**Background**

Owners of period houses replace worn kitchen and utility-room faucets on pipes that are already in the wall. They want an old-fashioned look without stiff, dripping taps. We need a wall-mounted, two-lever mixer faucet with a swivelling spout, in dark metal with white hand grips and trim.

**Goals**

- Hot is on the left and cold on the right, each with its own lever. Shut to fully open takes less than half a turn and at most 20 N at the lever's end. A lever stays where it is left.
- The spout swings through at least 180 degrees. Pointing straight out, its mouth is at least 200 mm from the wall. The mouth is at least 80 mm above the inlet centres.
- Flow is at least 7 L/min at 3 bar.
- Valves, swivel seals and outlet can be serviced with the faucet on the wall.

**Constraints**

- Volume: 20,000 a year.
- Wall fittings: two female G1/2, nominally 150 mm apart but found anywhere from 140 to 160 mm, flush with the tiles or up to 8 mm behind them. Holes in the tiles, up to 40 mm across and centred on the fittings, must be hidden.
- Supply: 10 bar, with a 25 bar proof test. Hot water up to 80 °C.
- Abuse: 100 N at the end of either lever, and 100 N downward on the spout's mouth, without lasting damage.
- Space: at most 370 mm wide and 270 mm high, with the levers and spout in any position.
- Mass: under 1.8 kg complete with its wall connections.
- Surroundings: splashing, limescale, household cleaners and wet hands.

## Design

## What the loads come to

The swivel axis stands 64 mm from the wall and the spout's mouth 158 mm from that axis. The 100 N on the mouth therefore gives 100 × 158 = 15.8 N·m at the swivel. With the spout straight out it gives 100 × 222 = 22 N·m at the wall.

The knob at a lever's end is centred 82 mm from the spindle, so 100 N there is 8.2 N·m on the valve. The allowed 20 N leaves 1.6 N·m to turn it.

At 25 bar the water lifts the spout out of its 18 mm bore with 2.5 × 254 = 636 N.

## Layout: one body, hung on two adjustable connections

A hollow bulb mixes the streams. Two arms carry valve barrels at 150 mm centres, and the spout rises from the top.

| Choice | Option | At the brief's limits | Result |
|---|---|---|---|
| Wall connection | Straight coupling | Fits 150 mm only | Rejected |
| | Eccentric, 5 mm offset | Reaches 140 and 160 mm with nothing left for height | Rejected |
| | Eccentric, 7.5 mm offset | Reaches 135 to 165 mm | Chosen |
| Valve | Rising washer | An 11 mm seat needs 11/4 = 2.75 mm of lift, 1.4 turns of a 2 mm thread | Rejected |
| | Ceramic discs | Quarter turn | Chosen |
| Spout | Under the body | Mouth lies below the inlets | Rejected |
| | On a column | Mouth 95 mm above them at its lowest edge | Chosen |
| Body | Brazed tubes | At least five pressure joints | Rejected |
| | One casting | None between bulb, arms and barrels | Chosen |

The bulb and arms have 2.6 mm walls. At 25 bar the bulb sees 2.5 × 25.4 / (2 × 2.6) = 12 MPa, so casting sets the wall, not pressure.

## Meeting pipes that are never quite right

Each union has a G1/2 end for the wall and a G3/4 end for the mixer. Its G1/2 end is 20 mm long. With a fitting 8 mm behind the tiles, up to 12 mm enters it. Turning back to set the angle costs one turn at most, which leaves at least five.

The crank between the two ends sweeps a 42 mm circle and would show. A 64 mm flange with a raised middle covers it, screws back along the G3/4 thread and closes on the wall with the crank 0 to 10 mm off it. Allowing for the offset, it hides a 47 mm hole.

A flat gasket, squeezed 0.3 of its 2 mm, seals each union to a nipple in the body. A rim on the nipple then meets the union, so the spout's load rests on metal and not on the gasket. The 100 N on the mouth puts 100 × 188 / 2 = 9.4 N·m on each joint. To keep the rim shut against that and 10 bar, the union nut has to pull with 2.8 kN, about 15 N·m on the spanner.

## A spout that turns but cannot lift out

The column's 17.9 mm journal runs in the 18 mm bore on two greased O-rings, squeezed 15%. Its contacts, at the bore's top and the journal's foot, are 18.6 mm apart, so the spout's moment gives 15.8 / 0.0186 = 850 N at each end.

The swivel nut has to hold the journal down, but its 18.2 mm hole will not pass the 22.5 mm column above or a solid collar below. So the nut goes on from below and an acetal split ring snaps in after it. The ring sinks into a pocket in the neck, which stops it spreading. The 636 N thrust puts about 15 MPa on it. The nut seats on the body's shoulder and leaves the ring 0.2 mm free.

The tube is 17.46 mm across with a 1 mm wall. At the collar's mouth it sees 100 × 129 / 201 mm³ = 64 MPa. The brazed plug on top of the column sees 15,800 / 208 mm³ = 76 MPa.

## A white grip that need not be strong

If the grip carried the lever's bending itself, 100 N would put 27 MPa into a brittle moulding at a 1.6 mm rim. Instead a steel rod runs through it. The rod's shoulder clamps a metal neck to the hub, and the end finial holds the grip between two nylon washers.

Tightened to a pull of 4.4 kN, the rod keeps its shoulder and the neck's foot shut under the 100 N. That puts 264 MPa on the rod's 4.6 mm relief, about first yield for brass, and about 420 MPa on the shoulder's rim. Rod and neck are therefore cold-drawn stainless steel of at least 500 MPa yield, though it is slower to turn. The hub stays brass, so the neck's foot is 11 mm across and presses it with 130 MPa at the rim; a 9 mm foot would reach 255 MPa.

Porcelain would suit the look, but it chips when knocked and has to be glazed and fired. Pressed melamine is white right through and needs neither.

The hub sits on the valve's spline with one M4 screw under a push-in cap.

## Pieces, materials and processes at 20,000 a year

| Piece | Material | Process and what it asks |
|---|---|---|
| Body | Silicon brass CC768S | Gravity die cast on a sand core, then machined; even walls, blended junctions |
| Union, union nut | Silicon brass CW724R; the nut brass CW617N | Hot forged, then turned; draft, thread reliefs |
| Nipple, hub | Silicon brass CW724R; the hub brass CW617N | Turned and broached, the hub also milled; pilot bore |
| Column, collar, ferrule | Silicon brass CW724R | Turned from bar; reliefs behind threads |
| Flange hub, covers, bezels, finials | Brass CW617N | Turned from bar; reliefs behind threads |
| Ball, aerator sleeve | Silicon brass CW724R | Turned, then drilled or milled |
| Swivel nut | Brass CW617N | Turned, then milled |
| Rod, neck | Stainless steel 304, cold drawn | Turned, the rod also milled; reliefs behind threads |
| Spout tube | Brass C260 | Mandrel bent, outlet end milled round; radii of 1.7 diameters |
| Flange | Brass C260 | Blanked and drawn; one thickness, round corners |
| Grips, flange rings, buttons | Melamine | Pressed; parting at the widest line |
| Split ring | Acetal | Injection moulded |
| Union gasket | EPDM | Die cut |

The brass pieces and the steel necks are finished black, except the unions and nipples. Brazed pieces are finished after brazing.

Leaded brass can put lead into a kitchen's drinking water, and some markets demand lead-free faucets. All brass that the water touches, valves included, is therefore lead-free. Silicon brass costs more; the tube's C260 has next to no lead as it is.

**Bought:** G1/2 ceramic valves in lead-free brass and in opposite hands, so both levers open downward; O-rings, M4 screws, nylon washers, and the M24 × 1 aerator's insert and washer.

## Order of assembly

1. Braze column, ball, collar, tube and ferrule; leak test and finish. Braze each flange to its threaded hub, finish it and bond in its white ring.
2. Pass the nipples through the union nuts and screw them into the body.
3. Fit valves and covers.
4. Build each lever on its hub. Fit hub, screw and cap.
5. Fit the spout's finials and aerator. Slide on the swivel nut, snap in the split ring, add the O-rings, push the spout home and tighten the nut.
6. Screw the unions into the wall and close the flanges. Hang the mixer on its gaskets and union nuts.

## Check against the brief

| Target | Verdict |
|---|---|
| Under half a turn | Met: 90 degrees |
| 20 N; lever stays put | To be tested; both rest on the valve's drag |
| Swing 180 degrees | Met: about 215, ended by the wall |
| Mouth 200 mm out, 80 mm up | Met: 222 and 95 mm |
| 7 L/min at 3 bar | To be tested; the insert is rated at 8 |
| Service on the wall | Met: valves from the front, spout upward, aerator from below |
| Hot left, cold right; dark and white | Met, apart from the bare union thread, up to 10 mm of it, that shows between each flange and its nut; this stays open until the union gets a dark finish there or a sleeve |
| Fittings 140 to 160 mm apart, 0 to 8 mm deep; 40 mm holes | Met: 135 to 165 mm, at least five turns, 47 mm |
| 10 bar, 25 bar proof | Valves are rated at 10 bar; the proof is to be tested |
| 80 °C | To be confirmed for the aerator insert, as many are rated at only 70 °C; the valves are rated at 80 |
| 100 N on a lever | Not met as drawn: pulled away from the wall, a lever puts 8,200 / 30 mm³ = 273 MPa on the splined end of the valve's brass spindle, about first yield. The cover has to support the hub's stem, or the spindle has to be cold-drawn stainless steel like the rod. The rest is to be tested; with preload, the rod's relief is estimated at 264 MPa and its shoulder's rim at 420 MPa, against a yield of at least 500 |
| 100 N on the mouth | To be tested; brazing can soften the tube at the collar to a yield of about 75 MPa, close to its 64, so it needs a thicker wall if it stays bent. The load rests on metal at the unions |
| 370 × 270 mm | Met: 339 × 239 mm, with the spout swung to either side and the levers fully open |
| Under 1.8 kg | Missed: estimated at 1.95 kg, with silicon brass at 8.3 g/cm³. More than 0.15 kg must come out, with some to spare for the casting's spread, first from the ball, column and unions; how thin they can go under the mouth's 100 N has to be worked out |
| Splashing, limescale, cleaners, wet hands | Not shown: the black finish, the melamine and the bent C260 tube, which ammonia can crack, have to be tried with cleaners, and the grips with wet hands. The aerator sleeve unscrews for descaling |
| 20,000 a year | Processes suit it; not costed |

Two more hazards remain. The casting thickens to about 9 mm where the bulb meets the swivel bore, which invites shrinkage near the seals. Silicon brass also casts and brazes differently from leaded brass, so both processes have to be tried. The model below still has the excess mass and the unsupported brass spindles, which hold up its release.

design.py (build123d, millimetres) builds the pieces and their assembly, and ends with product, the parts list, where each made piece names the folder of its shop programs. Its other words: bodies: what moves as one, the first standing still; joins: how the copies of a body hold; joints: a tree, each at 0 in the pose drawn; holds_by: the pair that keeps a setting, or hand, or load; order: each copy with the way it comes from, and how far; show: about six seconds of the product at work; stands: false if it is held, hung or bolted down; mounted: what a wall, door or bench holds; yearly: how many are made in a year; spec: the ratings, loads, sizes and flows of such a product.

FILE: design.py
"""Wall-mounted two-lever mixer with a swivelling swan-neck spout."""
from functools import cache
from math import cos, radians, sin, sqrt, tan

from build123d import *

CENTRES = 150

# Threads: major diameter, pitch
G12 = (20.955, 1.814)  # G1/2, ISO 228: wall fitting and valve
G34 = (26.441, 1.814)  # G3/4, ISO 228: union nut and flange hub
M24, M18, M6, M4 = (24, 1), (18, 1), (6, 1), (4, 0.7)
RELIEF, PIPE_RELIEF, RELIEF_OVER = 1.5, 3.15, 0.3  # run-out grooves: widths, and how far an inside one passes the thread
BRAZE_GAP, LEAD_IN, EDGE_BREAK = 0.14, 0.6, 0.2
SEAL_LEAD, SEAL_LEAD_ANGLE = 0.5, 30  # the body's O-ring bores open wider than their rings
SEAL_LEAD_L = SEAL_LEAD / tan(radians(SEAL_LEAD_ANGLE))

# Distances out from the wall
UNION_END, BARREL_BACK, ARM_OUT, BARREL_FRONT, HUB_OUT = 34, 42.5, 64, 91, 122

# Eccentric union, gasket and nipple
OFFSET, CRANK_BACK, CRANK_T, CRANK_AF, FORGE_DRAFT = 7.5, 2.5, 5.5, 27, 3  # the flange closes on the wall with the crank 0 to 10 off it
WALL_END_L, WALL_BORE, UNION_BORE, UNION_WEB = 20, 14.5, 16, 2  # leaves over 15 of full G1/2 thread
WALL_END, CRANK_FRONT = CRANK_BACK - WALL_END_L, CRANK_BACK + CRANK_T
GASKET_D, GASKET_BORE, GASKET_T, GASKET_SQUEEZE = 24, 19, 2, 0.3  # backed all over, and hooped by the nut's thread
GASKET_STOP_D = 18  # the nipple's rim, inside the gasket, meets the union and ends the squeeze
NIPPLE_FLANGE, NIPPLE_NECK_D, NIPPLE_THREAD, NIPPLE_KEY, NIPPLE_GROOVE = 3.2, 21.5, 8.5, 12, 2
NIPPLE_OUT = UNION_END + GASKET_T - GASKET_SQUEEZE
NIPPLE_SHOULDER = BARREL_BACK - NIPPLE_OUT

# Union nut
NUT_AF, NUT_H, NUT_LIP, NUT_HOLE, NUT_DRAFT, NUT_TURNS = 30, 16, 2.5, 22, 1.2, (22, 0)

# Wall flange, its hub and its white ring
FLANGE_D, FLANGE_T, FLANGE_HOLE, RIM_R = 64, 0.76, 34, 2
FLANGE_LEDGE, LEDGE_D, FLANGE_TOP, FLANGE_TOP_D = 9, 54, 16.5, 44  # the raised middle houses the union's crank
BOSS_D, BOSS_H, BOSS_EDGE, BOSS_SPIGOT = 37.5, 6, 4.5, 1
RING_D, RING_BORE, RING_EDGE, RING_CROWN_R, RING_HOLLOW = 59, 38, 2, 13, (44.8, 56.4)

# Body
BULB_R, ARM_D, BARREL_D, BARREL_BACK_D, WALL = 28, 24, 29, 27.5, 2.6
BULB_BLEND, BARREL_BLEND, FLARE_FROM = 14, 9, 41  # the neck leaves the bulb at this latitude
SHOULDER_D, SHOULDER_Z, NECK_TOP, NECK_BORE = 28.5, 33, 45.5, 18
BACK, FRONT = BARREL_BACK - ARM_OUT, BARREL_FRONT - ARM_OUT  # a barrel's ends, from the arms' axis
POCKET, POCKET_D, RECESS_D = 2, 25, 21.5  # only the valve's collar is sunk: its hexagon stands free for a spanner
CAGE_BORE, PORT_D, CHAMBER_D, CHAMBER_L, SEAT_D, VALVE_TAP = 19, 11, 23, 11, 17, 18
INLET_TAP, INLET_DEPTH, INLET_SEAL_D = 10, 11.5, 19
INLET_WALL = 4  # between the live inlet and the cored arm, with room for core shift
CORE_FRONT, CORE_PORT, CORE_BACK, CORE_NECK, CORE_TOP, CORE_R = 17, 9, 15, 16, 23, 3.5

# Quarter-turn ceramic disc valve G1/2, as sold: M24 x 1 cover thread, O-ring in the thread's undercut, M4 in the spindle
VALVE_THREAD, VALVE_CAGE, VALVE_DOWN, VALVE_WINDOW, VALVE_RING = 9, 18.2, 25, (11.3, 7), (18, 2)
VALVE_COLLAR_D, VALVE_COLLAR, VALVE_COVER, VALVE_AF, VALVE_HEX, VALVE_UP = 24, 1.5, 6.5, 17, 12, 27
DISC_D, DISC_T, DISC_FACE, DISC_PORT_R, DISC_PORT_ANGLE, SEAL_SQUEEZE = 16, 2, -20, 6.6, 88, 0.3
EARS, DRIVE_BAR, DRIVE_DEPTH = (3, 17.2), (14, 2.5), 0.8
SPLINE_D, SPLINE_TEETH, SPLINE_L, SPLINE_PLAY, SPINDLE_TAP = 8, 20, 11.5, 0.05, 12
VALVE_OUT = BARREL_FRONT - POCKET

# Cover, hub and button
COVER_D, COVER_LAND, COVER_TIP_D, COVER_L = 27.5, 1.5, 20.5, 20.2
COVER_ROOM, COVER_BORES, COVER_HOLE = 6.5, ((21, 11), (19, 18.5)), 14.5
HUB_R, HUB_FACE, HUB_WAIST, HUB_COLLAR_D, HUB_COLLAR_R, HUB_BACK, HUB_FLAT = 11, 7.2, -7.5, 18.8, 1, -10, 9.5  # the flat is as wide as the neck's foot
STEM_D, STEM_END, SPLINE_BORE, SCREW_HOLE, SCREW_SEAT, SCREW_L, HUB_TAP, HUB_DRILL = 13, -18, 7.3, 4.5, 4.6, 20, 11, 12.6
CHIP_ROOM_D, CHIP_ROOM_L = 8.4, 1.5  # where the broach starts and runs out
SPINDLE_TOP = VALVE_OUT + VALVE_UP - HUB_OUT
BEZEL_D, BEZEL_H, BEZEL_RECESS, BUTTON_D, BUTTON_EDGE, BUTTON_H = 16.6, 2, 15, 14.6, 1.2, 2
BEZEL_FLOOR, BEZEL_SEAT, BEZEL_SPIGOT, BEZEL_BORE, BEZEL_GROOVE_D, BEZEL_GROOVE_W, BEZEL_RING_AT = 1.3, 14, 2.4, 9, 12.3, 1.3, -1.15
NAIL_GAP_D, NAIL_GAP = 15.2, 0.6  # under the bezel's rim, to lift it by

# Lever, measured from the hub's centre
LEVER_RISE, LEVER_TURN = 3, 90
NECK_D, CUP_D, GRIP_FROM, GRIP_L, GRIP_D, GRIP_WIDEST = 11, 15.4, 20.3, 52, 23.4, 39.5
KNOB_R, KNOB_AT, KNOB_WAIST, KNOB_RIM, KNOB_PLATE = 7, 8.8, 4, 1.2, 2
NECK_HOLE, NECK_SOCKET_D, NECK_SOCKET, GRIP_BORE, GRIP_RECESS_D, KNOB_TAP, KNOB_DRILL = 6.1, 8, 5, 8.4, 12.4, 7.5, 9.5
SPIGOT_D, SPIGOT_L, WASHER_D, WASHER_BORE, WASHER_T = 12, 2, 12, 8.2, 1
ROD_D, ROD_L, ROD_IN_HUB, ROD_STUD, ROD_AF, ROD_FLAT = 7.938, 52, 7, 9, 7, 6  # 5/16 inch bar
GRIP_GAP = 0.3  # the grip bears on its washers only
NECK_END, KNOB_FROM = GRIP_FROM + SPIGOT_L, GRIP_FROM + GRIP_L + 2 * GRIP_GAP
ROD_SHOULDER = NECK_END - NECK_SOCKET
ROD_TIP = HUB_FLAT - ROD_IN_HUB - ROD_SHOULDER  # from the shoulder

# Swivel
SWIVEL_NUT_D, SWIVEL_NUT_H, SWIVEL_LIP, SWIVEL_HOLE, SWIVEL_AF, SWIVEL_FLAT, SWIVEL_NUT_TURN = 28, 15.5, 2.3, 18.2, 27, 4.5, 10
JOURNAL_D, JOURNAL_L, JOURNAL_LEAD = NECK_BORE - 0.1, 27, 1
SWIVEL_RING, SEAL_GROOVE_D, SEAL_GROOVE_W, SEALS_AT = (14.5, 2), 14.6, 2.65, (-18, -22.5)  # silicone greased, clear of the nut's skirt
# The split ring, spread on the journal, is 21.9 across and passes up the nut's 23 bore; it is too tall to drop into a seal groove.
# Snapped home, it sinks into a pocket in the body's neck, which keeps it from spreading
CLIP_D, CLIP_BORE, CLIP_T, CLIP_GAP, CLIP_Z = 20.3, 16.3, 3, 2, 43
CLIP_GROOVE_D, CLIP_GROOVE_W, CLIP_POCKET_D = 16.2, 3.15, 20.5

# Spout, with heights over the arms' axis
COLUMN_Z, COLUMN_D, BALL_Z, BALL_R = 49.5, 22.5, 112, 16
BALL_FOOT, BALL_SIDE, BALL_SEAT = 13.7, 11.2, 15.5  # its flats, from the centre
WATERWAY, WATERWAY_END, SOCKET_D, SOCKET_L, PLUG_L = 10.5, 4.5, 14.5, 4.5, 4.2
FINIAL_D, FINIAL_H, FINIAL_BELT, FINIAL_BAND, FINIAL_GROOVE, FINIAL_NECK_D = 16, 15.5, 9, 1.2, 0.8, 7.6
STUD_L, STUD_TAP, STUD_DRILL = 6, 7.1, 8.2
COLLAR_D, COLLAR_L, COLLAR_SOCKET = 22.8, 17.8, 10
TUBE_D, TUBE_WALL, BEND_R, RISE, DROP = 17.462, 1, 30, 35, 113  # 11/16 inch, the nearest stock tube
TUBE_FROM, TUBE_RUN, TUBE_SLOPE, TUBE_TAIL = BALL_SIDE + COLLAR_L - COLLAR_SOCKET, 44, 33, 5
TUBE_END_D, TUBE_END_L = 17, 4.2  # the straight tail is cut truly round for the ferrule
FERRULE_D, FERRULE_L, FERRULE_STEP_D, FERRULE_STEP, SLEEVE_D, SLEEVE_L, SLEEVE_EDGE, SLEEVE_MOUTH = 26, 11.5, 21.5, 1, 23.8, 8.3, 0.5, 18
FERRULE_SOCKET, FERRULE_ROOM, FERRULE_HOLE = 4, 6.5, 15.5
INSERT_D, SLEEVE_BORE, SLEEVE_LIP, AERATOR_WASHER_D, AERATOR_WASHER_T = 19.6, 19.8, 1, 22.5, 1.5  # standard M24 x 1 aerator
AERATOR_DEPTH, FERRULE_MOUTH_D = 5.5, 24.3  # a stock M24 x 1 aerator seals this far above its body, which sinks into the ferrule's mouth
FERRULE_MOUTH = FERRULE_ROOM - AERATOR_DEPTH
KEY_SLOT_W, KEY_SLOT_DEPTH = 3.175, 1.2  # in the sleeve's mouth, to unscrew it for descaling
SLEEVE_IN = FERRULE_ROOM - AERATOR_WASHER_T + GASKET_SQUEEZE

UP, DOWN = (Align.CENTER, Align.CENTER, Align.MIN), (Align.CENTER, Align.CENTER, Align.MAX)
SIDES = (-1, 1)  # hot on the left, cold on the right
BARRELS = [Plane((side * CENTRES / 2, 0, 0), x_dir=(side, 0, 0), z_dir=(0, -1, 0)) for side in SIDES]


# ---- Features of turned pieces

def outline(*corners):
    """A half section through (r, z) corners, anticlockwise. A third number is the radius of an arc that ends there: + bulges, - is hollow."""
    with BuildSketch(Plane.XZ) as sketch:
        with BuildLine():
            for a, b in zip(corners, corners[1:] + corners[:1]):
                RadiusArc(a[:2], b[:2], -b[2]) if len(b) > 2 else Line(a[:2], b[:2])
        make_face()
    return sketch.sketch


def on_ball(radius, z):
    return sqrt(radius**2 - z**2), z


def crown(r, start, top):
    """The corner on the axis that ends a spherical cap."""
    return 0, top, (r**2 + (top - start) ** 2) / (2 * (top - start))


def bore(d, start, end, mode=Mode.SUBTRACT):
    with Locations((0, 0, min(start, end))):
        Cylinder(d / 2, abs(end - start), align=UP, mode=mode)


def groove(root_d, start, width):
    r = root_d / 2
    revolve(outline((r, start), (r + 5, start), (r + 5, start + width), (r, start + width)), Axis.Z, mode=Mode.SUBTRACT)


def root(size):
    """Diameter of the run-out groove behind an outside thread."""
    return round(size[0] - 1.4 * size[1], 1)


def minor(size):
    """The hole for an inside thread."""
    return round(size[0] - size[1] * (1.1 if size[1] > 1.5 else 1), 1)


def stud(size, shoulder, tip, relief=RELIEF):
    """An outside thread with its run-out groove and lead-in."""
    way, r, neck, lead = 1 if tip > shoulder else -1, size[0] / 2, root(size) / 2, round(LEAD_IN * size[1], 1)
    revolve(outline((0, shoulder), (neck, shoulder), (neck, shoulder + way * relief), (r, shoulder + way * relief),
                    (r, tip - way * lead), (r - lead, tip), (0, tip)), Axis.Z)


def nut_thread(size, depth, relief=RELIEF):
    """An inside thread from z = 0, with its run-out groove."""
    bore(size[0], 0, depth)
    bore(size[0] + RELIEF_OVER, depth - relief, depth)


def spanner_flats(across, top, length):
    with Locations(*[(0, side * (across / 2 + 1), top) for side in SIDES]):
        Box(across, 2, length, align=DOWN, mode=Mode.SUBTRACT)


def seal_lead(d, mouth, way, mode=Mode.SUBTRACT):
    """The cone that squeezes an O-ring into a bore."""
    revolve(outline((0, mouth), (d / 2 + SEAL_LEAD, mouth), (d / 2, mouth + way * SEAL_LEAD_L), (0, mouth + way * SEAL_LEAD_L)), Axis.Z, mode=mode)


# ---- Body

def bulb_and_arms(wall, reach):
    """The bulb with its flared neck, blended into the two arms; with a wall, the room inside them."""
    r, flare = BULB_R - wall, radians(FLARE_FROM)
    shoulder = (SHOULDER_D / 2 - wall, SHOULDER_Z - wall / 4)
    with BuildPart() as form:
        with BuildSketch(Plane.YZ):
            with BuildLine():
                belly = CenterArc((0, 0), r, -90, 90 + FLARE_FROM)
                TangentArc(belly @ 1, shoulder, tangent=(-sin(flare), cos(flare)))
                Polyline(shoulder, (0, shoulder[1]), (0, -r))
            make_face()
        revolve(axis=Axis.Z)
        Cylinder(ARM_D / 2 - wall, 2 * reach, rotation=(0, 90, 0))
        fillet([e for e in form.edges(Select.NEW) if abs(e.center().X) < BULB_R], BULB_BLEND + wall)
    return form.part


@cache
def body_outside():
    with BuildPart() as form:
        add(bulb_and_arms(0, CENTRES / 2))
        with Locations(*[barrel.offset(BACK) for barrel in BARRELS]):
            Cone(BARREL_BACK_D / 2, BARREL_D / 2, FRONT - BACK, align=UP)
        fillet(form.edges(Select.NEW), BARREL_BLEND)
    return form.part


@cache
def body_waterway():
    """What the sand core leaves: bulb, arms, and in each barrel a chamber round a raised seat."""
    seat, inlet, r = FRONT - POCKET - VALVE_DOWN, BACK + INLET_DEPTH, minor(M18) / 2
    with BuildPart() as valve:
        revolve(outline((0, BACK), (CORE_BACK / 2, BACK), (CORE_BACK / 2, inlet - 1), (CORE_PORT / 2, inlet + 2), (CORE_PORT / 2, seat + 1),
                        (SEAT_D / 2, seat + 1), (CHAMBER_D / 2, seat + 1, 1.5), (CHAMBER_D / 2, seat + CHAMBER_L - 2),
                        (CORE_FRONT / 2, seat + CHAMBER_L + 1, 3), (CORE_FRONT / 2, FRONT), (0, FRONT)), Axis.Z)
    with BuildPart() as inlet_boss:  # metal kept round the nipple's hole
        revolve(outline((0, BACK), (r + INLET_WALL, BACK), (r + INLET_WALL, inlet), (r, inlet + INLET_WALL, INLET_WALL), (0, inlet + INLET_WALL)), Axis.Z)
    with BuildPart() as room:
        add(bulb_and_arms(WALL, (CENTRES - SEAT_D) / 2 - 0.8))
        split(bisect_by=Plane.XY.offset(CORE_TOP), keep=Keep.BOTTOM)
        fillet(room.faces().filter_by(GeomType.PLANE).edges(), CORE_R)
        Cylinder(CORE_NECK / 2, NECK_TOP, align=UP)
        with Locations(*BARRELS):
            add(inlet_boss.part, mode=Mode.SUBTRACT)
            add(valve.part)
    return room.part


def make_body():
    flange = FRONT - POCKET
    with BuildPart() as bores:  # machined in each barrel
        for d, start, end in [(POCKET_D, flange, FRONT), (RECESS_D, flange - PIPE_RELIEF, flange),
                              (G12[0], flange - VALVE_TAP, flange), (CAGE_BORE, flange - VALVE_DOWN, flange), (PORT_D, BACK, flange),
                              (minor(M18), BACK, BACK + INLET_DEPTH), (M18[0], BACK, BACK + INLET_TAP), (INLET_SEAL_D, BACK, BACK + NIPPLE_GROOVE)]:
            bore(d, start, end, Mode.ADD)
        seal_lead(RECESS_D, flange, -1, Mode.ADD)
        seal_lead(INLET_SEAL_D, BACK, 1, Mode.ADD)
    with BuildPart() as body:
        add(body_outside())
        stud(M24, SHOULDER_Z, NECK_TOP)  # for the swivel nut
        add(body_waterway(), mode=Mode.SUBTRACT)
        bore(NECK_BORE, CORE_TOP - 1, NECK_TOP)
        bore(CLIP_POCKET_D, CLIP_Z, NECK_TOP)
        chamfer(body.edges().group_by(Axis.Z)[-1].sort_by(SortBy.RADIUS)[0], EDGE_BREAK)
        seal_lead(NECK_BORE, CLIP_Z, -1)
        with Locations(*BARRELS):
            add(bores.part, mode=Mode.SUBTRACT)
    return body.part


# ---- Wall side; z runs out from the wall

def union_crank(stock=0):
    """The forged crank between the union's two ends, which takes a spanner."""
    with BuildPart() as crank:
        with BuildSketch(Plane.XY.offset(CRANK_FRONT + stock)):
            SlotCenterPoint((0, -OFFSET / 2), (0, 0), CRANK_AF)
        extrude(amount=-CRANK_T - 2 * stock, taper=FORGE_DRAFT)
    return crank.part


def make_union():
    with BuildPart() as wall_end:
        stud(G12, CRANK_BACK, WALL_END, PIPE_RELIEF)
    with BuildPart() as union:
        add(union_crank())
        stud(G34, CRANK_FRONT, UNION_END, PIPE_RELIEF)
        bore(UNION_BORE, CRANK_BACK + UNION_WEB, UNION_END)
        with Locations((0, -OFFSET, 0)):
            add(wall_end.part)
            bore(WALL_BORE, WALL_END, CRANK_FRONT - UNION_WEB)
    return union.part


def make_gasket():
    return make_washer(GASKET_D, GASKET_BORE, GASKET_T)


def make_nipple():
    rim = NIPPLE_OUT - UNION_END
    with BuildPart() as nipple:
        Cylinder(GASKET_D / 2, NIPPLE_FLANGE, align=UP)
        Cylinder(GASKET_STOP_D / 2, rim, align=DOWN)
        Cylinder(NIPPLE_NECK_D / 2, NIPPLE_SHOULDER, align=UP)
        stud(M18, NIPPLE_SHOULDER, NIPPLE_SHOULDER + NIPPLE_THREAD, NIPPLE_GROOVE)  # an O-ring lies in the groove
        with BuildSketch(Plane.XY.offset(-rim)):  # the waterway takes a hexagon key
            RegularPolygon(NIPPLE_KEY / 2, 6, major_radius=False)
        extrude(amount=rim + NIPPLE_SHOULDER + NIPPLE_THREAD, mode=Mode.SUBTRACT)
    return nipple.part


def nut_hexagon(stock=0):
    with BuildPart() as hexagon:
        with BuildSketch(Plane.XY.offset(-stock)):
            RegularPolygon(NUT_AF / 2, 6, major_radius=False)
        extrude(amount=NUT_H + 2 * stock, taper=NUT_DRAFT)
    return hexagon.part


def make_union_nut():
    flat, corner = NUT_AF / 2 - LEAD_IN, 4 * tan(radians(30))
    with BuildPart() as nut:
        add(nut_hexagon())
        revolve(outline((0, 0), (flat, 0), (flat + 4, corner), (flat + 4, NUT_H - corner), (flat, NUT_H), (0, NUT_H)), Axis.Z, mode=Mode.INTERSECT)
        nut_thread(G34, NUT_H - NUT_LIP, PIPE_RELIEF)
        Hole(NUT_HOLE / 2)
    return nut.part


def flange_section(hole=FLANGE_HOLE, foot=0):
    """A dish of one thickness: a skirt, a ledge that frames the white ring, and a raised middle."""
    r, ledge, top = (FLANGE_D - FLANGE_T) / 2, FLANGE_LEDGE - FLANGE_T / 2, FLANGE_TOP - FLANGE_T / 2
    with BuildSketch(Plane.XZ) as section:
        with BuildLine():
            FilletPolyline((r, foot), (r, ledge), (LEDGE_D / 2, ledge), (FLANGE_TOP_D / 2, top), (hole / 2, top), radius=RIM_R)
        trace(line_width=FLANGE_T)
    return section.sketch


def make_flange():
    with BuildPart() as flange:
        revolve(flange_section(), Axis.Z)
    return flange.part


def make_flange_hub():
    r = BOSS_D / 2
    with BuildPart() as hub:
        revolve(outline((0, 0), (r, 0), (r, BOSS_EDGE), (r - 4, BOSS_H, 10), (0, BOSS_H)), Axis.Z)
        Cylinder((FLANGE_HOLE - BRAZE_GAP) / 2, BOSS_SPIGOT, align=DOWN)
        Hole(G34[0] / 2)
    return hub.part


def make_ring():
    """A dome, hollow behind to lie on the flange's ledge and raised middle."""
    r, hole, rise = RING_D / 2, RING_BORE / 2, FLANGE_TOP - FLANGE_LEDGE
    with BuildPart() as ring:
        revolve(outline((hole, rise), (RING_HOLLOW[0] / 2, rise), (RING_HOLLOW[1] / 2, 0), (r, 0), (r - 0.1, RING_EDGE),
                        (hole + 0.2, rise + BOSS_EDGE, RING_CROWN_R)), Axis.Z)
    return ring.part


# ---- Handles

def spline(play=0.0):
    """Corners of the valve's 20-tooth spline."""
    tooth = ((SPLINE_D / 2, -5.5), (SPLINE_D / 2 - 0.5, 0), (SPLINE_D / 2, 5.5))
    return [Vector(r + play, 0).rotate(Axis.Z, k * 360 / SPLINE_TEETH + turn) for k in range(SPLINE_TEETH) for r, turn in tooth]


def make_cover():
    with BuildPart() as cover:
        revolve(outline((0, 0), (COVER_D / 2, 0), (COVER_D / 2, COVER_LAND), (COVER_TIP_D / 2, COVER_L, 70), (0, COVER_L)), Axis.Z)
        nut_thread(M24, COVER_ROOM)  # screws on the valve, down to the barrel's face
        for d, end in COVER_BORES:
            bore(d, 0, end)
        Hole(COVER_HOLE / 2)
    return cover.part

def make_hub():
    collar = HUB_COLLAR_D / 2
    with BuildPart() as hub:
        revolve(outline((0, HUB_BACK), (collar, HUB_BACK), (collar, HUB_WAIST - HUB_COLLAR_R), (collar - HUB_COLLAR_R, HUB_WAIST, HUB_COLLAR_R),
                        on_ball(HUB_R, HUB_WAIST), (*on_ball(HUB_R, HUB_FACE), HUB_R), (0, HUB_FACE)), Axis.Z)
        Cylinder(STEM_D / 2, -STEM_END, align=DOWN)
        Hole(SCREW_HOLE / 2)
        bore(BEZEL_SEAT, SCREW_SEAT, HUB_FACE)
        bore(SPLINE_BORE, STEM_END, SPINDLE_TOP)
        for start in (STEM_END, SPINDLE_TOP - CHIP_ROOM_L):
            bore(CHIP_ROOM_D, start, start + CHIP_ROOM_L)
        with BuildSketch(Plane.XY.offset(STEM_END)):
            Polygon(*spline(SPLINE_PLAY), align=None)
        extrude(amount=SPINDLE_TOP - STEM_END, mode=Mode.SUBTRACT)
        split(bisect_by=Plane.YZ.offset(HUB_FLAT), keep=Keep.BOTTOM)  # seat of the lever's neck
        with Locations(Plane.YZ.offset(HUB_FLAT)):
            Hole(M6[0] / 2, HUB_TAP)
            Hole(minor(M6) / 2, HUB_DRILL)
    return hub.part

def make_bezel():
    with BuildPart() as bezel:
        Cylinder(BEZEL_D / 2, BEZEL_H, align=UP)
        Cylinder(BEZEL_SEAT / 2 - 0.05, BEZEL_SPIGOT, align=DOWN)
        chamfer(bezel.edges().group_by(Axis.Z)[0], EDGE_BREAK)
        groove(NAIL_GAP_D, 0, NAIL_GAP)
        groove(BEZEL_GROOVE_D, BEZEL_RING_AT - BEZEL_GROOVE_W / 2, BEZEL_GROOVE_W)  # an O-ring's grip holds the bezel over the screw
        Hole(BEZEL_BORE / 2)
        bore(BEZEL_RECESS, BEZEL_FLOOR, BEZEL_H)
    return bezel.part


def make_button():
    r = BUTTON_D / 2
    with BuildPart() as button:
        revolve(outline((0, 0), (r, 0), (r, BUTTON_EDGE), crown(r, BUTTON_EDGE, BUTTON_H)), Axis.Z)
    return button.part


def make_neck():
    r, cup, top = NECK_D / 2, CUP_D / 2, GRIP_FROM - HUB_FLAT
    with BuildPart() as neck:
        revolve(outline((0, 0), (r, 0), (r, 2), (cup, top - 2.3, -11), (cup, top), (0, top)), Axis.Z)
        with Locations((0, 0, top)):
            Cylinder(SPIGOT_D / 2, SPIGOT_L, align=UP)
        Hole(NECK_HOLE / 2)
        bore(NECK_SOCKET_D, ROD_SHOULDER - HUB_FLAT, NECK_END - HUB_FLAT)
    return neck.part


def make_rod():
    """Its shoulder clamps the neck to the hub and sets its depth; its plain body, socketed in the neck, carries the lever's bending."""
    with BuildPart() as rod:
        Cylinder(ROD_D / 2, ROD_L, align=UP)
        spanner_flats(ROD_AF, ROD_L, ROD_FLAT)
        stud(M6, 0, ROD_TIP)
        stud(M6, ROD_L, ROD_L + ROD_STUD)
    return rod.part


def make_grip():
    end, hole, recess = CUP_D / 2 + 0.1, GRIP_BORE / 2, SPIGOT_L + WASHER_T - GRIP_GAP
    with BuildPart() as grip:
        revolve(outline((hole + 0.7, 0), (end, 0), (10.6, 28, -190), (GRIP_D / 2, GRIP_WIDEST, 61), (end, GRIP_L, 22.5),
                        (hole + 0.3, GRIP_L), (hole, GRIP_WIDEST)), Axis.Z)
        for start in (0, GRIP_L - recess):  # for washer and spigot
            bore(GRIP_RECESS_D, start, start + recess)
    return grip.part


def make_lever_finial():
    cup, edge, waist = CUP_D / 2, KNOB_PLATE - KNOB_RIM, on_ball(KNOB_R, KNOB_AT - KNOB_WAIST)[0]
    with BuildPart() as finial:
        revolve(outline((0, 0), (cup, 0), (cup, KNOB_RIM), (cup - edge, KNOB_PLATE, edge), (6, KNOB_PLATE), (6, 2.8), (waist, KNOB_WAIST, -1.5),
                        (KNOB_R, KNOB_AT, KNOB_R), (0, KNOB_AT + KNOB_R, KNOB_R)), Axis.Z)
        Cylinder(SPIGOT_D / 2, SPIGOT_L, align=DOWN)
        bore(minor(M6), -SPIGOT_L, KNOB_DRILL)
        bore(M6[0], -SPIGOT_L, KNOB_TAP)
    return finial.part


# ---- Spout

def make_swivel_nut():
    with BuildPart() as nut:
        Cylinder(SWIVEL_NUT_D / 2, SWIVEL_NUT_H, align=UP)
        chamfer(nut.edges().group_by(Axis.Z)[0], LEAD_IN)
        nut_thread(M24, SWIVEL_NUT_H - SWIVEL_LIP)
        Hole(SWIVEL_HOLE / 2)
        spanner_flats(SWIVEL_AF, SWIVEL_NUT_H, SWIVEL_FLAT)
    return nut.part


def make_split_ring():
    with BuildPart() as ring:
        with BuildSketch():
            Circle(CLIP_D / 2)
            Circle(CLIP_BORE / 2, mode=Mode.SUBTRACT)
            with Locations((CLIP_D / 2, 0)):
                Rectangle(CLIP_D / 2, CLIP_GAP, mode=Mode.SUBTRACT)
        extrude(amount=CLIP_T)
    return ring.part


def make_column():
    r, top = COLUMN_D / 2, BALL_Z - BALL_FOOT - COLUMN_Z
    with BuildPart() as column:
        revolve(outline((0, 0), (r, 0), (r, 12.8), (10, 16, -3.5), (9.9, 31.2, 28), (r, 34.5, -4.5), (r, 35.2),
                        (on_ball(BALL_R, BALL_FOOT)[0], top, -80), (0, top)), Axis.Z)
        Cylinder((SOCKET_D - BRAZE_GAP) / 2, top + PLUG_L, align=UP)
        Cylinder(JOURNAL_D / 2, JOURNAL_L, align=DOWN)
        chamfer(column.edges().group_by(Axis.Z)[0], JOURNAL_LEAD)  # spreads the split ring
        groove(CLIP_GROOVE_D, CLIP_Z + CLIP_T - CLIP_GROOVE_W - COLUMN_Z, CLIP_GROOVE_W)  # its upper flank rests on the split ring
        for z in SEALS_AT:
            groove(SEAL_GROOVE_D, z - SEAL_GROOVE_W / 2, SEAL_GROOVE_W)
        Hole(WATERWAY / 2)
    return column.part


def make_ball():
    with BuildPart() as ball:
        revolve(outline((0, -BALL_FOOT), on_ball(BALL_R, -BALL_FOOT), (*on_ball(BALL_R, BALL_SEAT), BALL_R), (0, BALL_SEAT)), Axis.Z)
        split(bisect_by=Plane.YZ.offset(-BALL_SIDE))
        split(bisect_by=Plane.YZ.offset(BALL_SEAT), keep=Keep.BOTTOM)
        for turn, flat in ((0, BALL_FOOT), (90, BALL_SIDE)):  # in from the column, out to the collar
            with Locations(Rot(Y=turn)):
                bore(SOCKET_D, -flat, SOCKET_L - flat)
                bore(WATERWAY, -flat, WATERWAY_END)
                bore(minor(M4), BALL_SEAT - STUD_DRILL, BALL_SEAT)  # opposite: a blind hole for a finial
                bore(M4[0], BALL_SEAT - STUD_TAP, BALL_SEAT)
    return ball.part


def make_spout_finial():
    r, neck, dome = FINIAL_D / 2, FINIAL_NECK_D / 2, (5, 14)
    with BuildPart() as finial:
        revolve(outline((0, 0), (neck, 0), (neck, 2.6), (r, FINIAL_BELT - FINIAL_BAND / 2, 7), (r, FINIAL_BELT + FINIAL_BAND / 2),
                        (*dome, 5.2), crown(*dome, FINIAL_H)), Axis.Z)
        groove(FINIAL_D - 1.2, FINIAL_BELT - FINIAL_GROOVE / 2, FINIAL_GROOVE)
        stud(M4, 0, -STUD_L)
    return finial.part


def make_collar():
    r, valley = COLLAR_D / 2, 10.6
    with BuildPart() as collar:
        revolve(outline((0, 0), (r, 0), (r, 3.6), (valley, 5.8, -3), (valley, 13.8, 10.4), (r, 15.6, -2.5),
                        (r, COLLAR_L - 1), (r - 1, COLLAR_L, 1), (0, COLLAR_L)), Axis.Z)
        Cylinder((SOCKET_D - BRAZE_GAP) / 2, PLUG_L, align=DOWN)
        Hole(WATERWAY / 2)
        bore(TUBE_D + BRAZE_GAP, COLLAR_L - COLLAR_SOCKET, COLLAR_L)
    return collar.part


@cache
def swan_neck():
    """The tube's centre line; it leaves the collar along -x."""
    with BuildLine() as line:
        Line((0, 0), (-TUBE_RUN, 0))
        up = CenterArc((-TUBE_RUN, BEND_R), BEND_R, -90, -RISE)
        slope = PolarLine(up @ 1, TUBE_SLOPE, 180 - RISE)
        over = CenterArc(slope @ 1 - Vector(BEND_R, 0).rotate(Axis.Z, 90 - RISE), BEND_R, 90 - RISE, DROP)
        PolarLine(over @ 1, TUBE_TAIL, 180 - RISE + DROP)
    return Plane.XZ * line.wire()


def make_tube():
    with BuildPart() as tube:
        with BuildSketch(Plane.YZ):
            Circle(TUBE_D / 2)
            Circle(TUBE_D / 2 - TUBE_WALL, mode=Mode.SUBTRACT)
        sweep(path=swan_neck())
        with BuildSketch(Plane(swan_neck() @ 1, z_dir=swan_neck() % 1)):
            Circle(TUBE_D / 2 + 1)
            Circle(TUBE_END_D / 2, mode=Mode.SUBTRACT)
        extrude(amount=-TUBE_END_L, mode=Mode.SUBTRACT)
    return tube.part


def make_ferrule():
    r, step = FERRULE_D / 2, FERRULE_STEP_D / 2
    with BuildPart() as ferrule:
        revolve(outline((0, 0), (r, 0), (r, 0.3), (r, 4.7, 3), (r, FERRULE_L - FERRULE_STEP),
                        (step + FERRULE_STEP, FERRULE_L - FERRULE_STEP), (step, FERRULE_L, -FERRULE_STEP), (0, FERRULE_L)), Axis.Z)
        nut_thread(M24, FERRULE_ROOM)
        bore(FERRULE_MOUTH_D, 0, FERRULE_MOUTH)
        Hole(FERRULE_HOLE / 2)
        bore(TUBE_END_D + BRAZE_GAP, FERRULE_L - FERRULE_SOCKET, FERRULE_L)
        chamfer(ferrule.edges().group_by(Axis.Z)[-1].sort_by(SortBy.RADIUS)[0], EDGE_BREAK)
    return ferrule.part


def make_sleeve():
    with BuildPart() as sleeve:
        Cylinder(SLEEVE_D / 2, SLEEVE_L, align=DOWN)
        fillet(sleeve.edges().group_by(Axis.Z)[0], SLEEVE_EDGE)
        stud(M24, 0, SLEEVE_IN)
        Hole(SLEEVE_MOUTH / 2)
        bore(SLEEVE_BORE, SLEEVE_LIP - SLEEVE_L, SLEEVE_IN)
        with Locations((0, 0, -SLEEVE_L)):
            Box(2 * SLEEVE_D, KEY_SLOT_W, KEY_SLOT_DEPTH, align=UP, mode=Mode.SUBTRACT)
    return sleeve.part


# ---- Bought: the valve, O-rings, screws, washers and the aerator's insert
# The valve's stem seals, circlip and stops are left out

def make_valve_shell():
    with BuildPart() as shell:
        Cylinder(VALVE_CAGE / 2, VALVE_DOWN - 1, align=DOWN)
        bore(DISC_D, -VALVE_DOWN, -VALVE_THREAD)
        with Locations((0, 0, DISC_FACE)):  # windows where the water leaves
            Box(2 * VALVE_CAGE, *VALVE_WINDOW, align=UP, mode=Mode.SUBTRACT)
        with Locations((0, 0, DISC_FACE + 0.3)):  # grooves for the fixed disc's ears
            Box(*EARS, VALVE_DOWN, align=DOWN, mode=Mode.SUBTRACT)
        stud(G12, 0, -VALVE_THREAD, PIPE_RELIEF)
        Cylinder(VALVE_COLLAR_D / 2, VALVE_COLLAR, align=UP)
        stud(M24, VALVE_COLLAR, VALVE_COVER, M24[1])
        with BuildSketch():
            RegularPolygon(VALVE_AF / 2, 6, major_radius=False)
        extrude(amount=VALVE_HEX)
        Cylinder(6.2, VALVE_UP - SPLINE_L - 2, align=UP)
        Hole(SPLINE_D / 2 + 0.03)
    return shell.part


def disc_ports(r, turn):
    """Two opposed sector ports."""
    with PolarLocations(0.9, 2, turn), Locations(Rot(Z=-DISC_PORT_ANGLE / 2)):
        Cylinder(r - 0.9, DISC_T, arc_size=DISC_PORT_ANGLE, align=None, mode=Mode.SUBTRACT)


def make_fixed_disc():
    with BuildPart() as disc:
        Cylinder(DISC_D / 2, DISC_T, align=UP)
        Box(*EARS, DISC_T, align=UP)
        disc_ports(DISC_PORT_R, 0)
    return disc.part


def make_moving_disc():
    with BuildPart() as disc:
        Cylinder(DISC_D / 2 - 0.1, DISC_T, align=UP)
        disc_ports(DISC_D, LEVER_TURN)
        with Locations((0, 0, DISC_T)):
            Box(*DRIVE_BAR, DRIVE_DEPTH, align=DOWN, mode=Mode.SUBTRACT)
    return disc.part


def make_valve_seal():
    """Squeezed between the body's seat and the fixed disc, it presses the discs together."""
    low, high = -VALVE_DOWN - SEAL_SQUEEZE, DISC_FACE - DISC_T + SEAL_SQUEEZE
    with BuildPart() as seal:
        revolve(outline((PORT_D / 2, low), (DISC_D / 2, low), (DISC_D / 2, high), (DISC_PORT_R, high)), Axis.Z)
    return seal.part


def make_valve_spindle():
    foot, top = DISC_FACE + DISC_T - DRIVE_DEPTH, -VALVE_THREAD - 0.05
    with BuildPart() as spindle:
        with Locations((0, 0, foot)):  # the bar that drives the moving disc
            Box(*DRIVE_BAR, top - foot, align=UP)
        bore(SPLINE_D, top, VALVE_UP - SPLINE_L, Mode.ADD)
        with BuildSketch(Plane.XY.offset(VALVE_UP)):
            Polygon(*spline(), align=None)
        extrude(amount=-SPLINE_L)
        bore(M4[0], VALVE_UP - SPINDLE_TAP, VALVE_UP)
    return spindle.part


def make_washer(d, hole, t):
    with BuildPart() as washer:
        Cylinder(d / 2, t, align=UP)
        Hole(hole / 2)
    return washer.part


def make_o_ring(inside, cord):
    with BuildPart() as ring:
        Torus((inside + cord) / 2, cord / 2)
    return ring.part


def make_screw():
    with BuildPart() as screw:
        revolve(outline((0, 0), (3.8, 0), (3.8, 0.3), (1.6, 2.2, 4), (0, 2.2)), Axis.Z)
        Cylinder(M4[0] / 2, SCREW_L, align=DOWN)
        with BuildSketch(Plane.XY.offset(2.2)):
            RegularPolygon(1.25, 6, major_radius=False)
        extrude(amount=-1.6, mode=Mode.SUBTRACT)
    return screw.part


def make_insert():
    with BuildPart() as insert:
        Cylinder(INSERT_D / 2, SLEEVE_L + SLEEVE_IN - SLEEVE_LIP, align=UP)
        bore(INSERT_D - 3.2, 3, SLEEVE_L + SLEEVE_IN)
        with BuildSketch():  # the honeycomb that straightens the stream
            with Locations(*[p for p in HexLocations(1.15, 9, 9).local_locations if p.position.length < 7.2]):
                RegularPolygon(0.85, 6, major_radius=False)
        extrude(amount=3, mode=Mode.SUBTRACT)
    return insert.part


# ---- Places; the wall is y = 0

BULB = Pos(0, -ARM_OUT, FLANGE_D / 2)
INLETS = [Pos(side * CENTRES / 2, 0, FLANGE_D / 2) * Rot(X=90) for side in SIDES]
NUTS = [inlet * Rot(Z=turn) for inlet, turn in zip(INLETS, NUT_TURNS)]
VALVES = [inlet * Pos(Z=VALVE_OUT) * Rot(Z=turn) for inlet, turn in zip(INLETS, (180 - LEVER_RISE, LEVER_RISE))]
HUBS = [valve * Pos(Z=HUB_OUT - VALVE_OUT) for valve in VALVES]
LEVERS = [hub * Rot(Y=90) for hub in HUBS]
BALL = BULB * Pos(Z=BALL_Z)
TUBE = BALL * Pos(X=-TUBE_FROM)
OUTLET = TUBE * Pos(swan_neck() @ 1) * Rot(Y=90 + RISE - DROP) * Pos(Z=FERRULE_SOCKET - FERRULE_L)


def along(places, z, piece):
    return [place * Pos(Z=z) * piece for place in places]


if __name__ == "__main__":
    shell, spindle, seal = make_valve_shell(), make_valve_spindle(), make_valve_seal()
    fixed_disc, moving_disc = make_fixed_disc(), make_moving_disc()
    cushion = make_washer(WASHER_D, WASHER_BORE, WASHER_T)
    assembly = Compound(children=[
        BULB * make_body(),  # Body-1
        *along(INLETS, 0, make_union()),  # Union
        *along(INLETS, 0, make_flange()),  # Flange
        *along(INLETS, FLANGE_TOP, make_flange_hub()),  # Flange hub
        *along(INLETS, FLANGE_LEDGE, make_ring()),  # Flange ring
        *along(INLETS, UNION_END - GASKET_SQUEEZE / 2, make_gasket()),  # Gasket
        *along(INLETS, NIPPLE_OUT, make_nipple()),  # Nipple
        *along(INLETS, BARREL_BACK + NIPPLE_GROOVE / 2, make_o_ring(16, 1.5)),  # Nipple O-ring
        *along(NUTS, NIPPLE_OUT + NIPPLE_FLANGE + NUT_LIP - NUT_H, make_union_nut()),  # Union nut
        VALVES[0] * shell,  # Hot valve shell-1
        VALVES[0] * seal,  # Hot valve seal-1
        VALVES[0] * Pos(Z=DISC_FACE - DISC_T) * fixed_disc,  # Hot valve fixed disc-1
        VALVES[0] * Pos(Z=DISC_FACE) * moving_disc,  # Hot valve moving disc-1
        VALVES[0] * spindle,  # Hot valve spindle-1
        VALVES[1] * shell,  # Cold valve shell-1
        VALVES[1] * seal,  # Cold valve seal-1
        VALVES[1] * Pos(Z=DISC_FACE - DISC_T) * fixed_disc,  # Cold valve fixed disc-1
        VALVES[1] * Pos(Z=DISC_FACE) * moving_disc,  # Cold valve moving disc-1
        VALVES[1] * spindle,  # Cold valve spindle-1
        *along(VALVES, -PIPE_RELIEF / 2, make_o_ring(*VALVE_RING)),  # Valve O-ring
        *along(INLETS, BARREL_FRONT, make_cover()),  # Cover
        *along(HUBS, 0, make_hub()),  # Hub
        *along(HUBS, SCREW_SEAT, make_screw()),  # Handle screw
        *along(HUBS, HUB_FACE, make_bezel()),  # Bezel
        *along(HUBS, HUB_FACE + BEZEL_RING_AT, make_o_ring(12, 1)),  # Bezel O-ring
        *along(HUBS, HUB_FACE + BEZEL_FLOOR, make_button()),  # Button
        *along(LEVERS, ROD_SHOULDER, make_rod()),  # Rod
        *along(LEVERS, HUB_FLAT, make_neck()),  # Lever neck
        *along(LEVERS, NECK_END, cushion),  # Cushion washer
        *along(LEVERS, GRIP_FROM + GRIP_GAP, make_grip()),  # Grip
        *along(LEVERS, KNOB_FROM - SPIGOT_L - WASHER_T, cushion),  # Cushion washer
        *along(LEVERS, KNOB_FROM, make_lever_finial()),  # Lever finial
        BULB * Pos(Z=SHOULDER_Z) * Rot(Z=SWIVEL_NUT_TURN) * make_swivel_nut(),  # Swivel nut-1
        BULB * Pos(Z=CLIP_Z) * make_split_ring(),  # Split ring-1
        BULB * Pos(Z=COLUMN_Z) * make_column(),  # Column-1
        *[BULB * Pos(Z=COLUMN_Z + z) * make_o_ring(*SWIVEL_RING) for z in SEALS_AT],  # Swivel O-ring
        BALL * make_ball(),  # Ball-1
        *along([BALL, BALL * Rot(Y=90)], BALL_SEAT, make_spout_finial()),  # Spout finial
        BALL * Rot(Y=-90) * Pos(Z=BALL_SIDE) * make_collar(),  # Collar-1
        TUBE * make_tube(),  # Spout tube-1
        OUTLET * make_ferrule(),  # Ferrule-1
        OUTLET * make_sleeve(),  # Aerator sleeve-1
        OUTLET * Pos(Z=SLEEVE_LIP - SLEEVE_L) * make_insert(),  # Aerator insert-1
        OUTLET * Pos(Z=SLEEVE_IN - GASKET_SQUEEZE / 2) * make_washer(AERATOR_WASHER_D, FERRULE_HOLE, AERATOR_WASHER_T),  # Aerator washer-1
    ])


# ---- Product

BLACK = "#26272b paint"
WHITE = "#f4f5f7 plastic"
LEAD_FREE = "brass CW724R"  # silicon brass, for turned and forged pieces that the water touches
ROOM, WALLWARD, LEFT, RIGHT, ABOVE, BELOW = (0, -1, 0), (0, 1, 0), (-1, 0, 0), (1, 0, 0), (0, 0, 1), (0, 0, -1)
JET = -OUTLET.z_axis.direction

def at(place, z=0):
    return [round(v, 3) for v in (place * Pos(Z=z)).position]


def thread(size, male, start, end, place=Location()):
    return {"male": male, "d": size[0], "pitch": size[1], "from": at(place, start), "to": at(place, end)}


def made(name, *threads, material="brass CW617N", finish=BLACK, **more):
    return {name: {"folder": name.lower().replace(" ", "_"), "material": material, "finish": finish, "threads": list(threads), **more}}


def valve(side):
    unit = f"quarter-turn ceramic disc tap valve G1/2 with M24x1 cover thread, 8 x 20 spline tapped M4, 10 bar, 80 C, lead-free brass, shuts {'clockwise' if side == 'Hot' else 'anticlockwise'}"
    brass = {"bought": unit, "material": "brass", "finish": "brass"}
    return {f"{side} valve shell": {**brass, "grams": 48, "threads": [thread(G12, True, -VALVE_THREAD, -PIPE_RELIEF), thread(M24, True, VALVE_COLLAR + M24[1], VALVE_COVER)]},
            f"{side} valve spindle": {**brass, "grams": 12, "threads": [thread(M4, False, VALVE_UP, VALVE_UP - SPINDLE_TAP)]},
            **{f"{side} valve {kind} disc": {"bought": unit, "material": "ceramic", "finish": WHITE, "grams": 1.1} for kind in ("fixed", "moving")},
            f"{side} valve seal": {"bought": unit, "material": "rubber EPDM", "finish": "black rubber", "grams": 0.7}}


def put(copy, way=None, travel=40):
    return {"put": [copy], **({"from": list(way), "travel": travel} if way else {})}


def lever_parts(n):
    """What goes on a hub, in order."""
    return [f"Lever neck-{n}", f"Rod-{n}", f"Cushion washer-{n}", f"Grip-{n}", f"Cushion washer-{n + 2}", f"Lever finial-{n}"]

def lever_body(n, side):
    return [f"{side} valve spindle-1", f"{side} valve moving disc-1", f"Hub-{n}", f"Handle screw-{n}", f"Bezel-{n}", f"Bezel O-ring-{n}", f"Button-{n}", *lever_parts(n)]


def side_steps(n, side):
    """One inlet, its valve and its lever."""
    return [{"group": f"inlet {n}", "steps": [put(f"Nipple-{n}"), put(f"Union nut-{n}", ROOM), put(f"Nipple O-ring-{n}", ROOM)]}, put(f"@inlet {n}", WALLWARD),
            {"group": f"valve {n}", "steps": [{"put": [f"{name}-1" for name in valve(side)]}, put(f"Valve O-ring-{n}", WALLWARD)]},
            put(f"@valve {n}", ROOM), put(f"Cover-{n}", ROOM),
            {"group": f"lever {n}", "steps": [put(f"Hub-{n}"), *[put(copy, LEVERS[n - 1].z_axis.direction, 90) for copy in lever_parts(n)]]},
            put(f"@lever {n}", ROOM), put(f"Handle screw-{n}", ROOM),
            {"group": f"cap {n}", "steps": [put(f"Bezel-{n}"), put(f"Button-{n}", ROOM), put(f"Bezel O-ring-{n}", WALLWARD)]}, put(f"@cap {n}", ROOM)]


def flange_steps(n):
    return [{"group": f"flange {n}", "steps": [put(f"Flange-{n}"), put(f"Flange hub-{n}", ROOM), put(f"Flange ring-{n}", ROOM)]}, put(f"@flange {n}", ROOM)]


product = {
    "name": "Wall-mounted two-lever mixer with swivel spout",
    "yearly": 20000,
    "pieces": {
        **made("Body", thread(M24, True, SHOULDER_Z, NECK_TOP), *[thread(size, False, start, end, barrel.location) for barrel in BARRELS for size, start, end in (
            (G12, FRONT - POCKET - PIPE_RELIEF, FRONT - POCKET - VALVE_TAP), (M18, BACK, BACK + INLET_TAP))], material="brass CC768S"),
        **made("Union", thread(G34, True, CRANK_FRONT, UNION_END), thread(G12, True, CRANK_BACK, WALL_END, Pos(Y=-OFFSET)), material=LEAD_FREE, finish="brass"),
        **made("Flange", material="brass C260"),
        **made("Flange hub", thread(G34, False, -BOSS_SPIGOT, BOSS_H)),
        **made("Gasket", material="rubber EPDM", finish="black rubber"),
        **made("Nipple", thread(M18, True, NIPPLE_SHOULDER, NIPPLE_SHOULDER + NIPPLE_THREAD), material=LEAD_FREE, finish="brass"),
        **made("Union nut", thread(G34, False, 0, NUT_H - NUT_LIP)),
        **made("Cover", thread(M24, False, 0, COVER_ROOM)),
        **made("Hub", thread(M6, False, HUB_FLAT - HUB_TAP, HUB_FLAT, Rot(Y=90))),
        **made("Bezel"),
        **made("Lever neck", material="stainless steel 304"),  # neck and rod: cold drawn, at least 500 MPa yield
        **made("Rod", thread(M6, True, ROD_TIP, 0), thread(M6, True, ROD_L, ROD_L + ROD_STUD), material="stainless steel 304", finish="stainless steel"),
        **made("Lever finial", thread(M6, False, -SPIGOT_L, KNOB_TAP)),
        **made("Grip", material="melamine", finish=WHITE),
        **made("Flange ring", material="melamine", finish=WHITE),
        **made("Button", material="melamine", finish=WHITE),
        **made("Swivel nut", thread(M24, False, 0, SWIVEL_NUT_H - SWIVEL_LIP)),
        **made("Split ring", material="acetal (POM)", finish="white plastic"),
        **made("Column", material=LEAD_FREE),
        **made("Ball", *[thread(M4, False, BALL_SEAT - STUD_TAP, BALL_SEAT, Rot(Y=turn)) for turn in (0, 90)], material=LEAD_FREE),
        **made("Spout finial", thread(M4, True, -STUD_L, 0)),
        **made("Collar", material=LEAD_FREE),
        **made("Spout tube", material="brass C260"),
        **made("Ferrule", thread(M24, False, FERRULE_MOUTH, FERRULE_ROOM), material=LEAD_FREE),
        **made("Aerator sleeve", thread(M24, True, 0, SLEEVE_IN), material=LEAD_FREE),
        **valve("Hot"),
        **valve("Cold"),
        "Valve O-ring": {"bought": "ORING 18x2", "material": "rubber EPDM"},
        "Nipple O-ring": {"bought": "ORING 16x1.5", "material": "rubber EPDM"},
        "Swivel O-ring": {"bought": "ORING 14.5x2", "material": "rubber EPDM"},
        "Bezel O-ring": {"bought": "ORING 12x1", "material": "rubber EPDM"},
        "Handle screw": {"bought": f"ISO7380 M4x{SCREW_L}", "material": "stainless steel 304", "finish": "stainless steel"},
        "Cushion washer": {"bought": "plastic washer 8.2 x 12 x 1, narrow, nylon", "material": "nylon", "finish": "white plastic", "grams": 0.1},
        "Aerator insert": {"bought": "tap aerator insert for M24x1, 8 L/min at 3 bar", "material": "pom", "finish": "grey plastic", "grams": 2},
        "Aerator washer": {"bought": "tap aerator washer for M24x1", "material": "rubber EPDM", "finish": "black rubber", "grams": 0.3}},
    "bodies": {
        "body": ["Body-1"],
        "hot lever": lever_body(1, "Hot"),
        "cold lever": lever_body(2, "Cold"),
        "spout": ["Column-1", "Swivel O-ring-1", "Swivel O-ring-2", "Split ring-1", "Ball-1", "Spout finial-1", "Spout finial-2", "Collar-1",
                  "Spout tube-1", "Ferrule-1", "Aerator sleeve-1", "Aerator insert-1", "Aerator washer-1"]},
    "joins": [  # solder is silver brazing by torch, glue on a thread is locking compound, and the O-ring's press is its 15% squeeze
        ["Column-1", "Ball-1", "solder"], ["Collar-1", "Ball-1", "solder"], ["Spout tube-1", "Collar-1", "solder"], ["Ferrule-1", "Spout tube-1", "solder"],
        ["Split ring-1", "Column-1", "snap"],
        *[[f"{a}-{n}", f"{b}-{n}", how] for n in (1, 2) for a, b, how in (
            ("Flange hub", "Flange", "solder"), ("Flange ring", "Flange", "glue"), ("Button", "Bezel", "glue"),
            ("Bezel O-ring", "Hub", "press"), ("Rod", "Hub", "glue"), ("Lever finial", "Rod", "glue"))],
        *[[f"{a}-{n}", b, "glue"] for n in (1, 2) for a, b in (("Nipple", "Body-1"), ("Spout finial", "Ball-1"))]],
    "joints": [  # both levers open downward; stops inside the valves end the turn, and the drag of discs and stem seals holds it
        {"name": "hot", "type": "hinge", "on": "body", "moves": "hot lever", "at": at(VALVES[0]), "axis": ROOM, "range": [0, LEVER_TURN],
         "holds_by": ["Hot valve spindle-1", "Hot valve shell-1"]},
        {"name": "cold", "type": "hinge", "on": "body", "moves": "cold lever", "at": at(VALVES[1]), "axis": WALLWARD, "range": [0, LEVER_TURN],
         "holds_by": ["Cold valve spindle-1", "Cold valve shell-1"]},
        # The swivel has no stop of its own: once hung, the wall ends its swing at a little over half a turn
        {"name": "swivel", "type": "hinge", "on": "body", "moves": "spout", "at": at(BULB, NECK_TOP), "axis": ABOVE, "holds_by": ["Swivel O-ring-1", "Body-1"]}],
    "order": [  # the unions go into the wall first, and the finished mixer is hung on them
        {"put": ["Union-1", "Union-2"]}, *flange_steps(1), *flange_steps(2),
        {"group": "mixer", "steps": [
            put("Body-1"), *side_steps(1, "Hot"), *side_steps(2, "Cold"),
            {"group": "aerator", "steps": [put("Aerator sleeve-1"), put("Aerator insert-1", -JET), put("Aerator washer-1", -JET)]},
            {"group": "spout", "steps": [
                put("Ball-1"), put("Column-1", BELOW), put("Collar-1", LEFT), put("Spout tube-1", LEFT), put("Ferrule-1", JET),
                put("Spout finial-1", ABOVE), put("Spout finial-2", RIGHT), put("@aerator", JET),
                put("Swivel nut-1", BELOW), put("Split ring-1", BELOW), put("Swivel O-ring-1", BELOW), put("Swivel O-ring-2", BELOW)]},
            put("@spout", ABOVE), put("Gasket-1", WALLWARD), put("Gasket-2", WALLWARD)]},
        put("@mixer", ROOM)],
    "show": [{"move": {"swivel": 90}, "seconds": 1.5}, {"move": {"hot": LEVER_TURN}, "seconds": 1}, {"move": {"cold": LEVER_TURN}, "seconds": 1},
             {"move": {"swivel": 180}, "seconds": 1}, {"move": {"hot": 0, "cold": 0, "swivel": 0}, "seconds": 1.5}],
    "stands": False,
    "mounted": ["Union-1", "Union-2"],
    "spec": {
        "size": [333, None, 183],
        "mates": [["Union-1", "G1/2"], ["Union-2", "G1/2"]],
        "loads": [{"in": "Body-1", "bar": 25}, {"joint": "hot", "newtons": 100}, {"joint": "cold", "newtons": 100},
                  {"on": "Ferrule-1", "newtons": 100, "way": BELOW, "at": at(OUTLET, FERRULE_L / 2)}],
        "flows": [{"of": "water", "bar": 10, "in": at(inlet * Pos(Y=-OFFSET), WALL_END + 2), "out": at(OUTLET), "open": {name: LEVER_TURN}, "shut": {name: 0}, "bore": 7}
                  for name, inlet in zip(("hot", "cold"), INLETS)]},
}
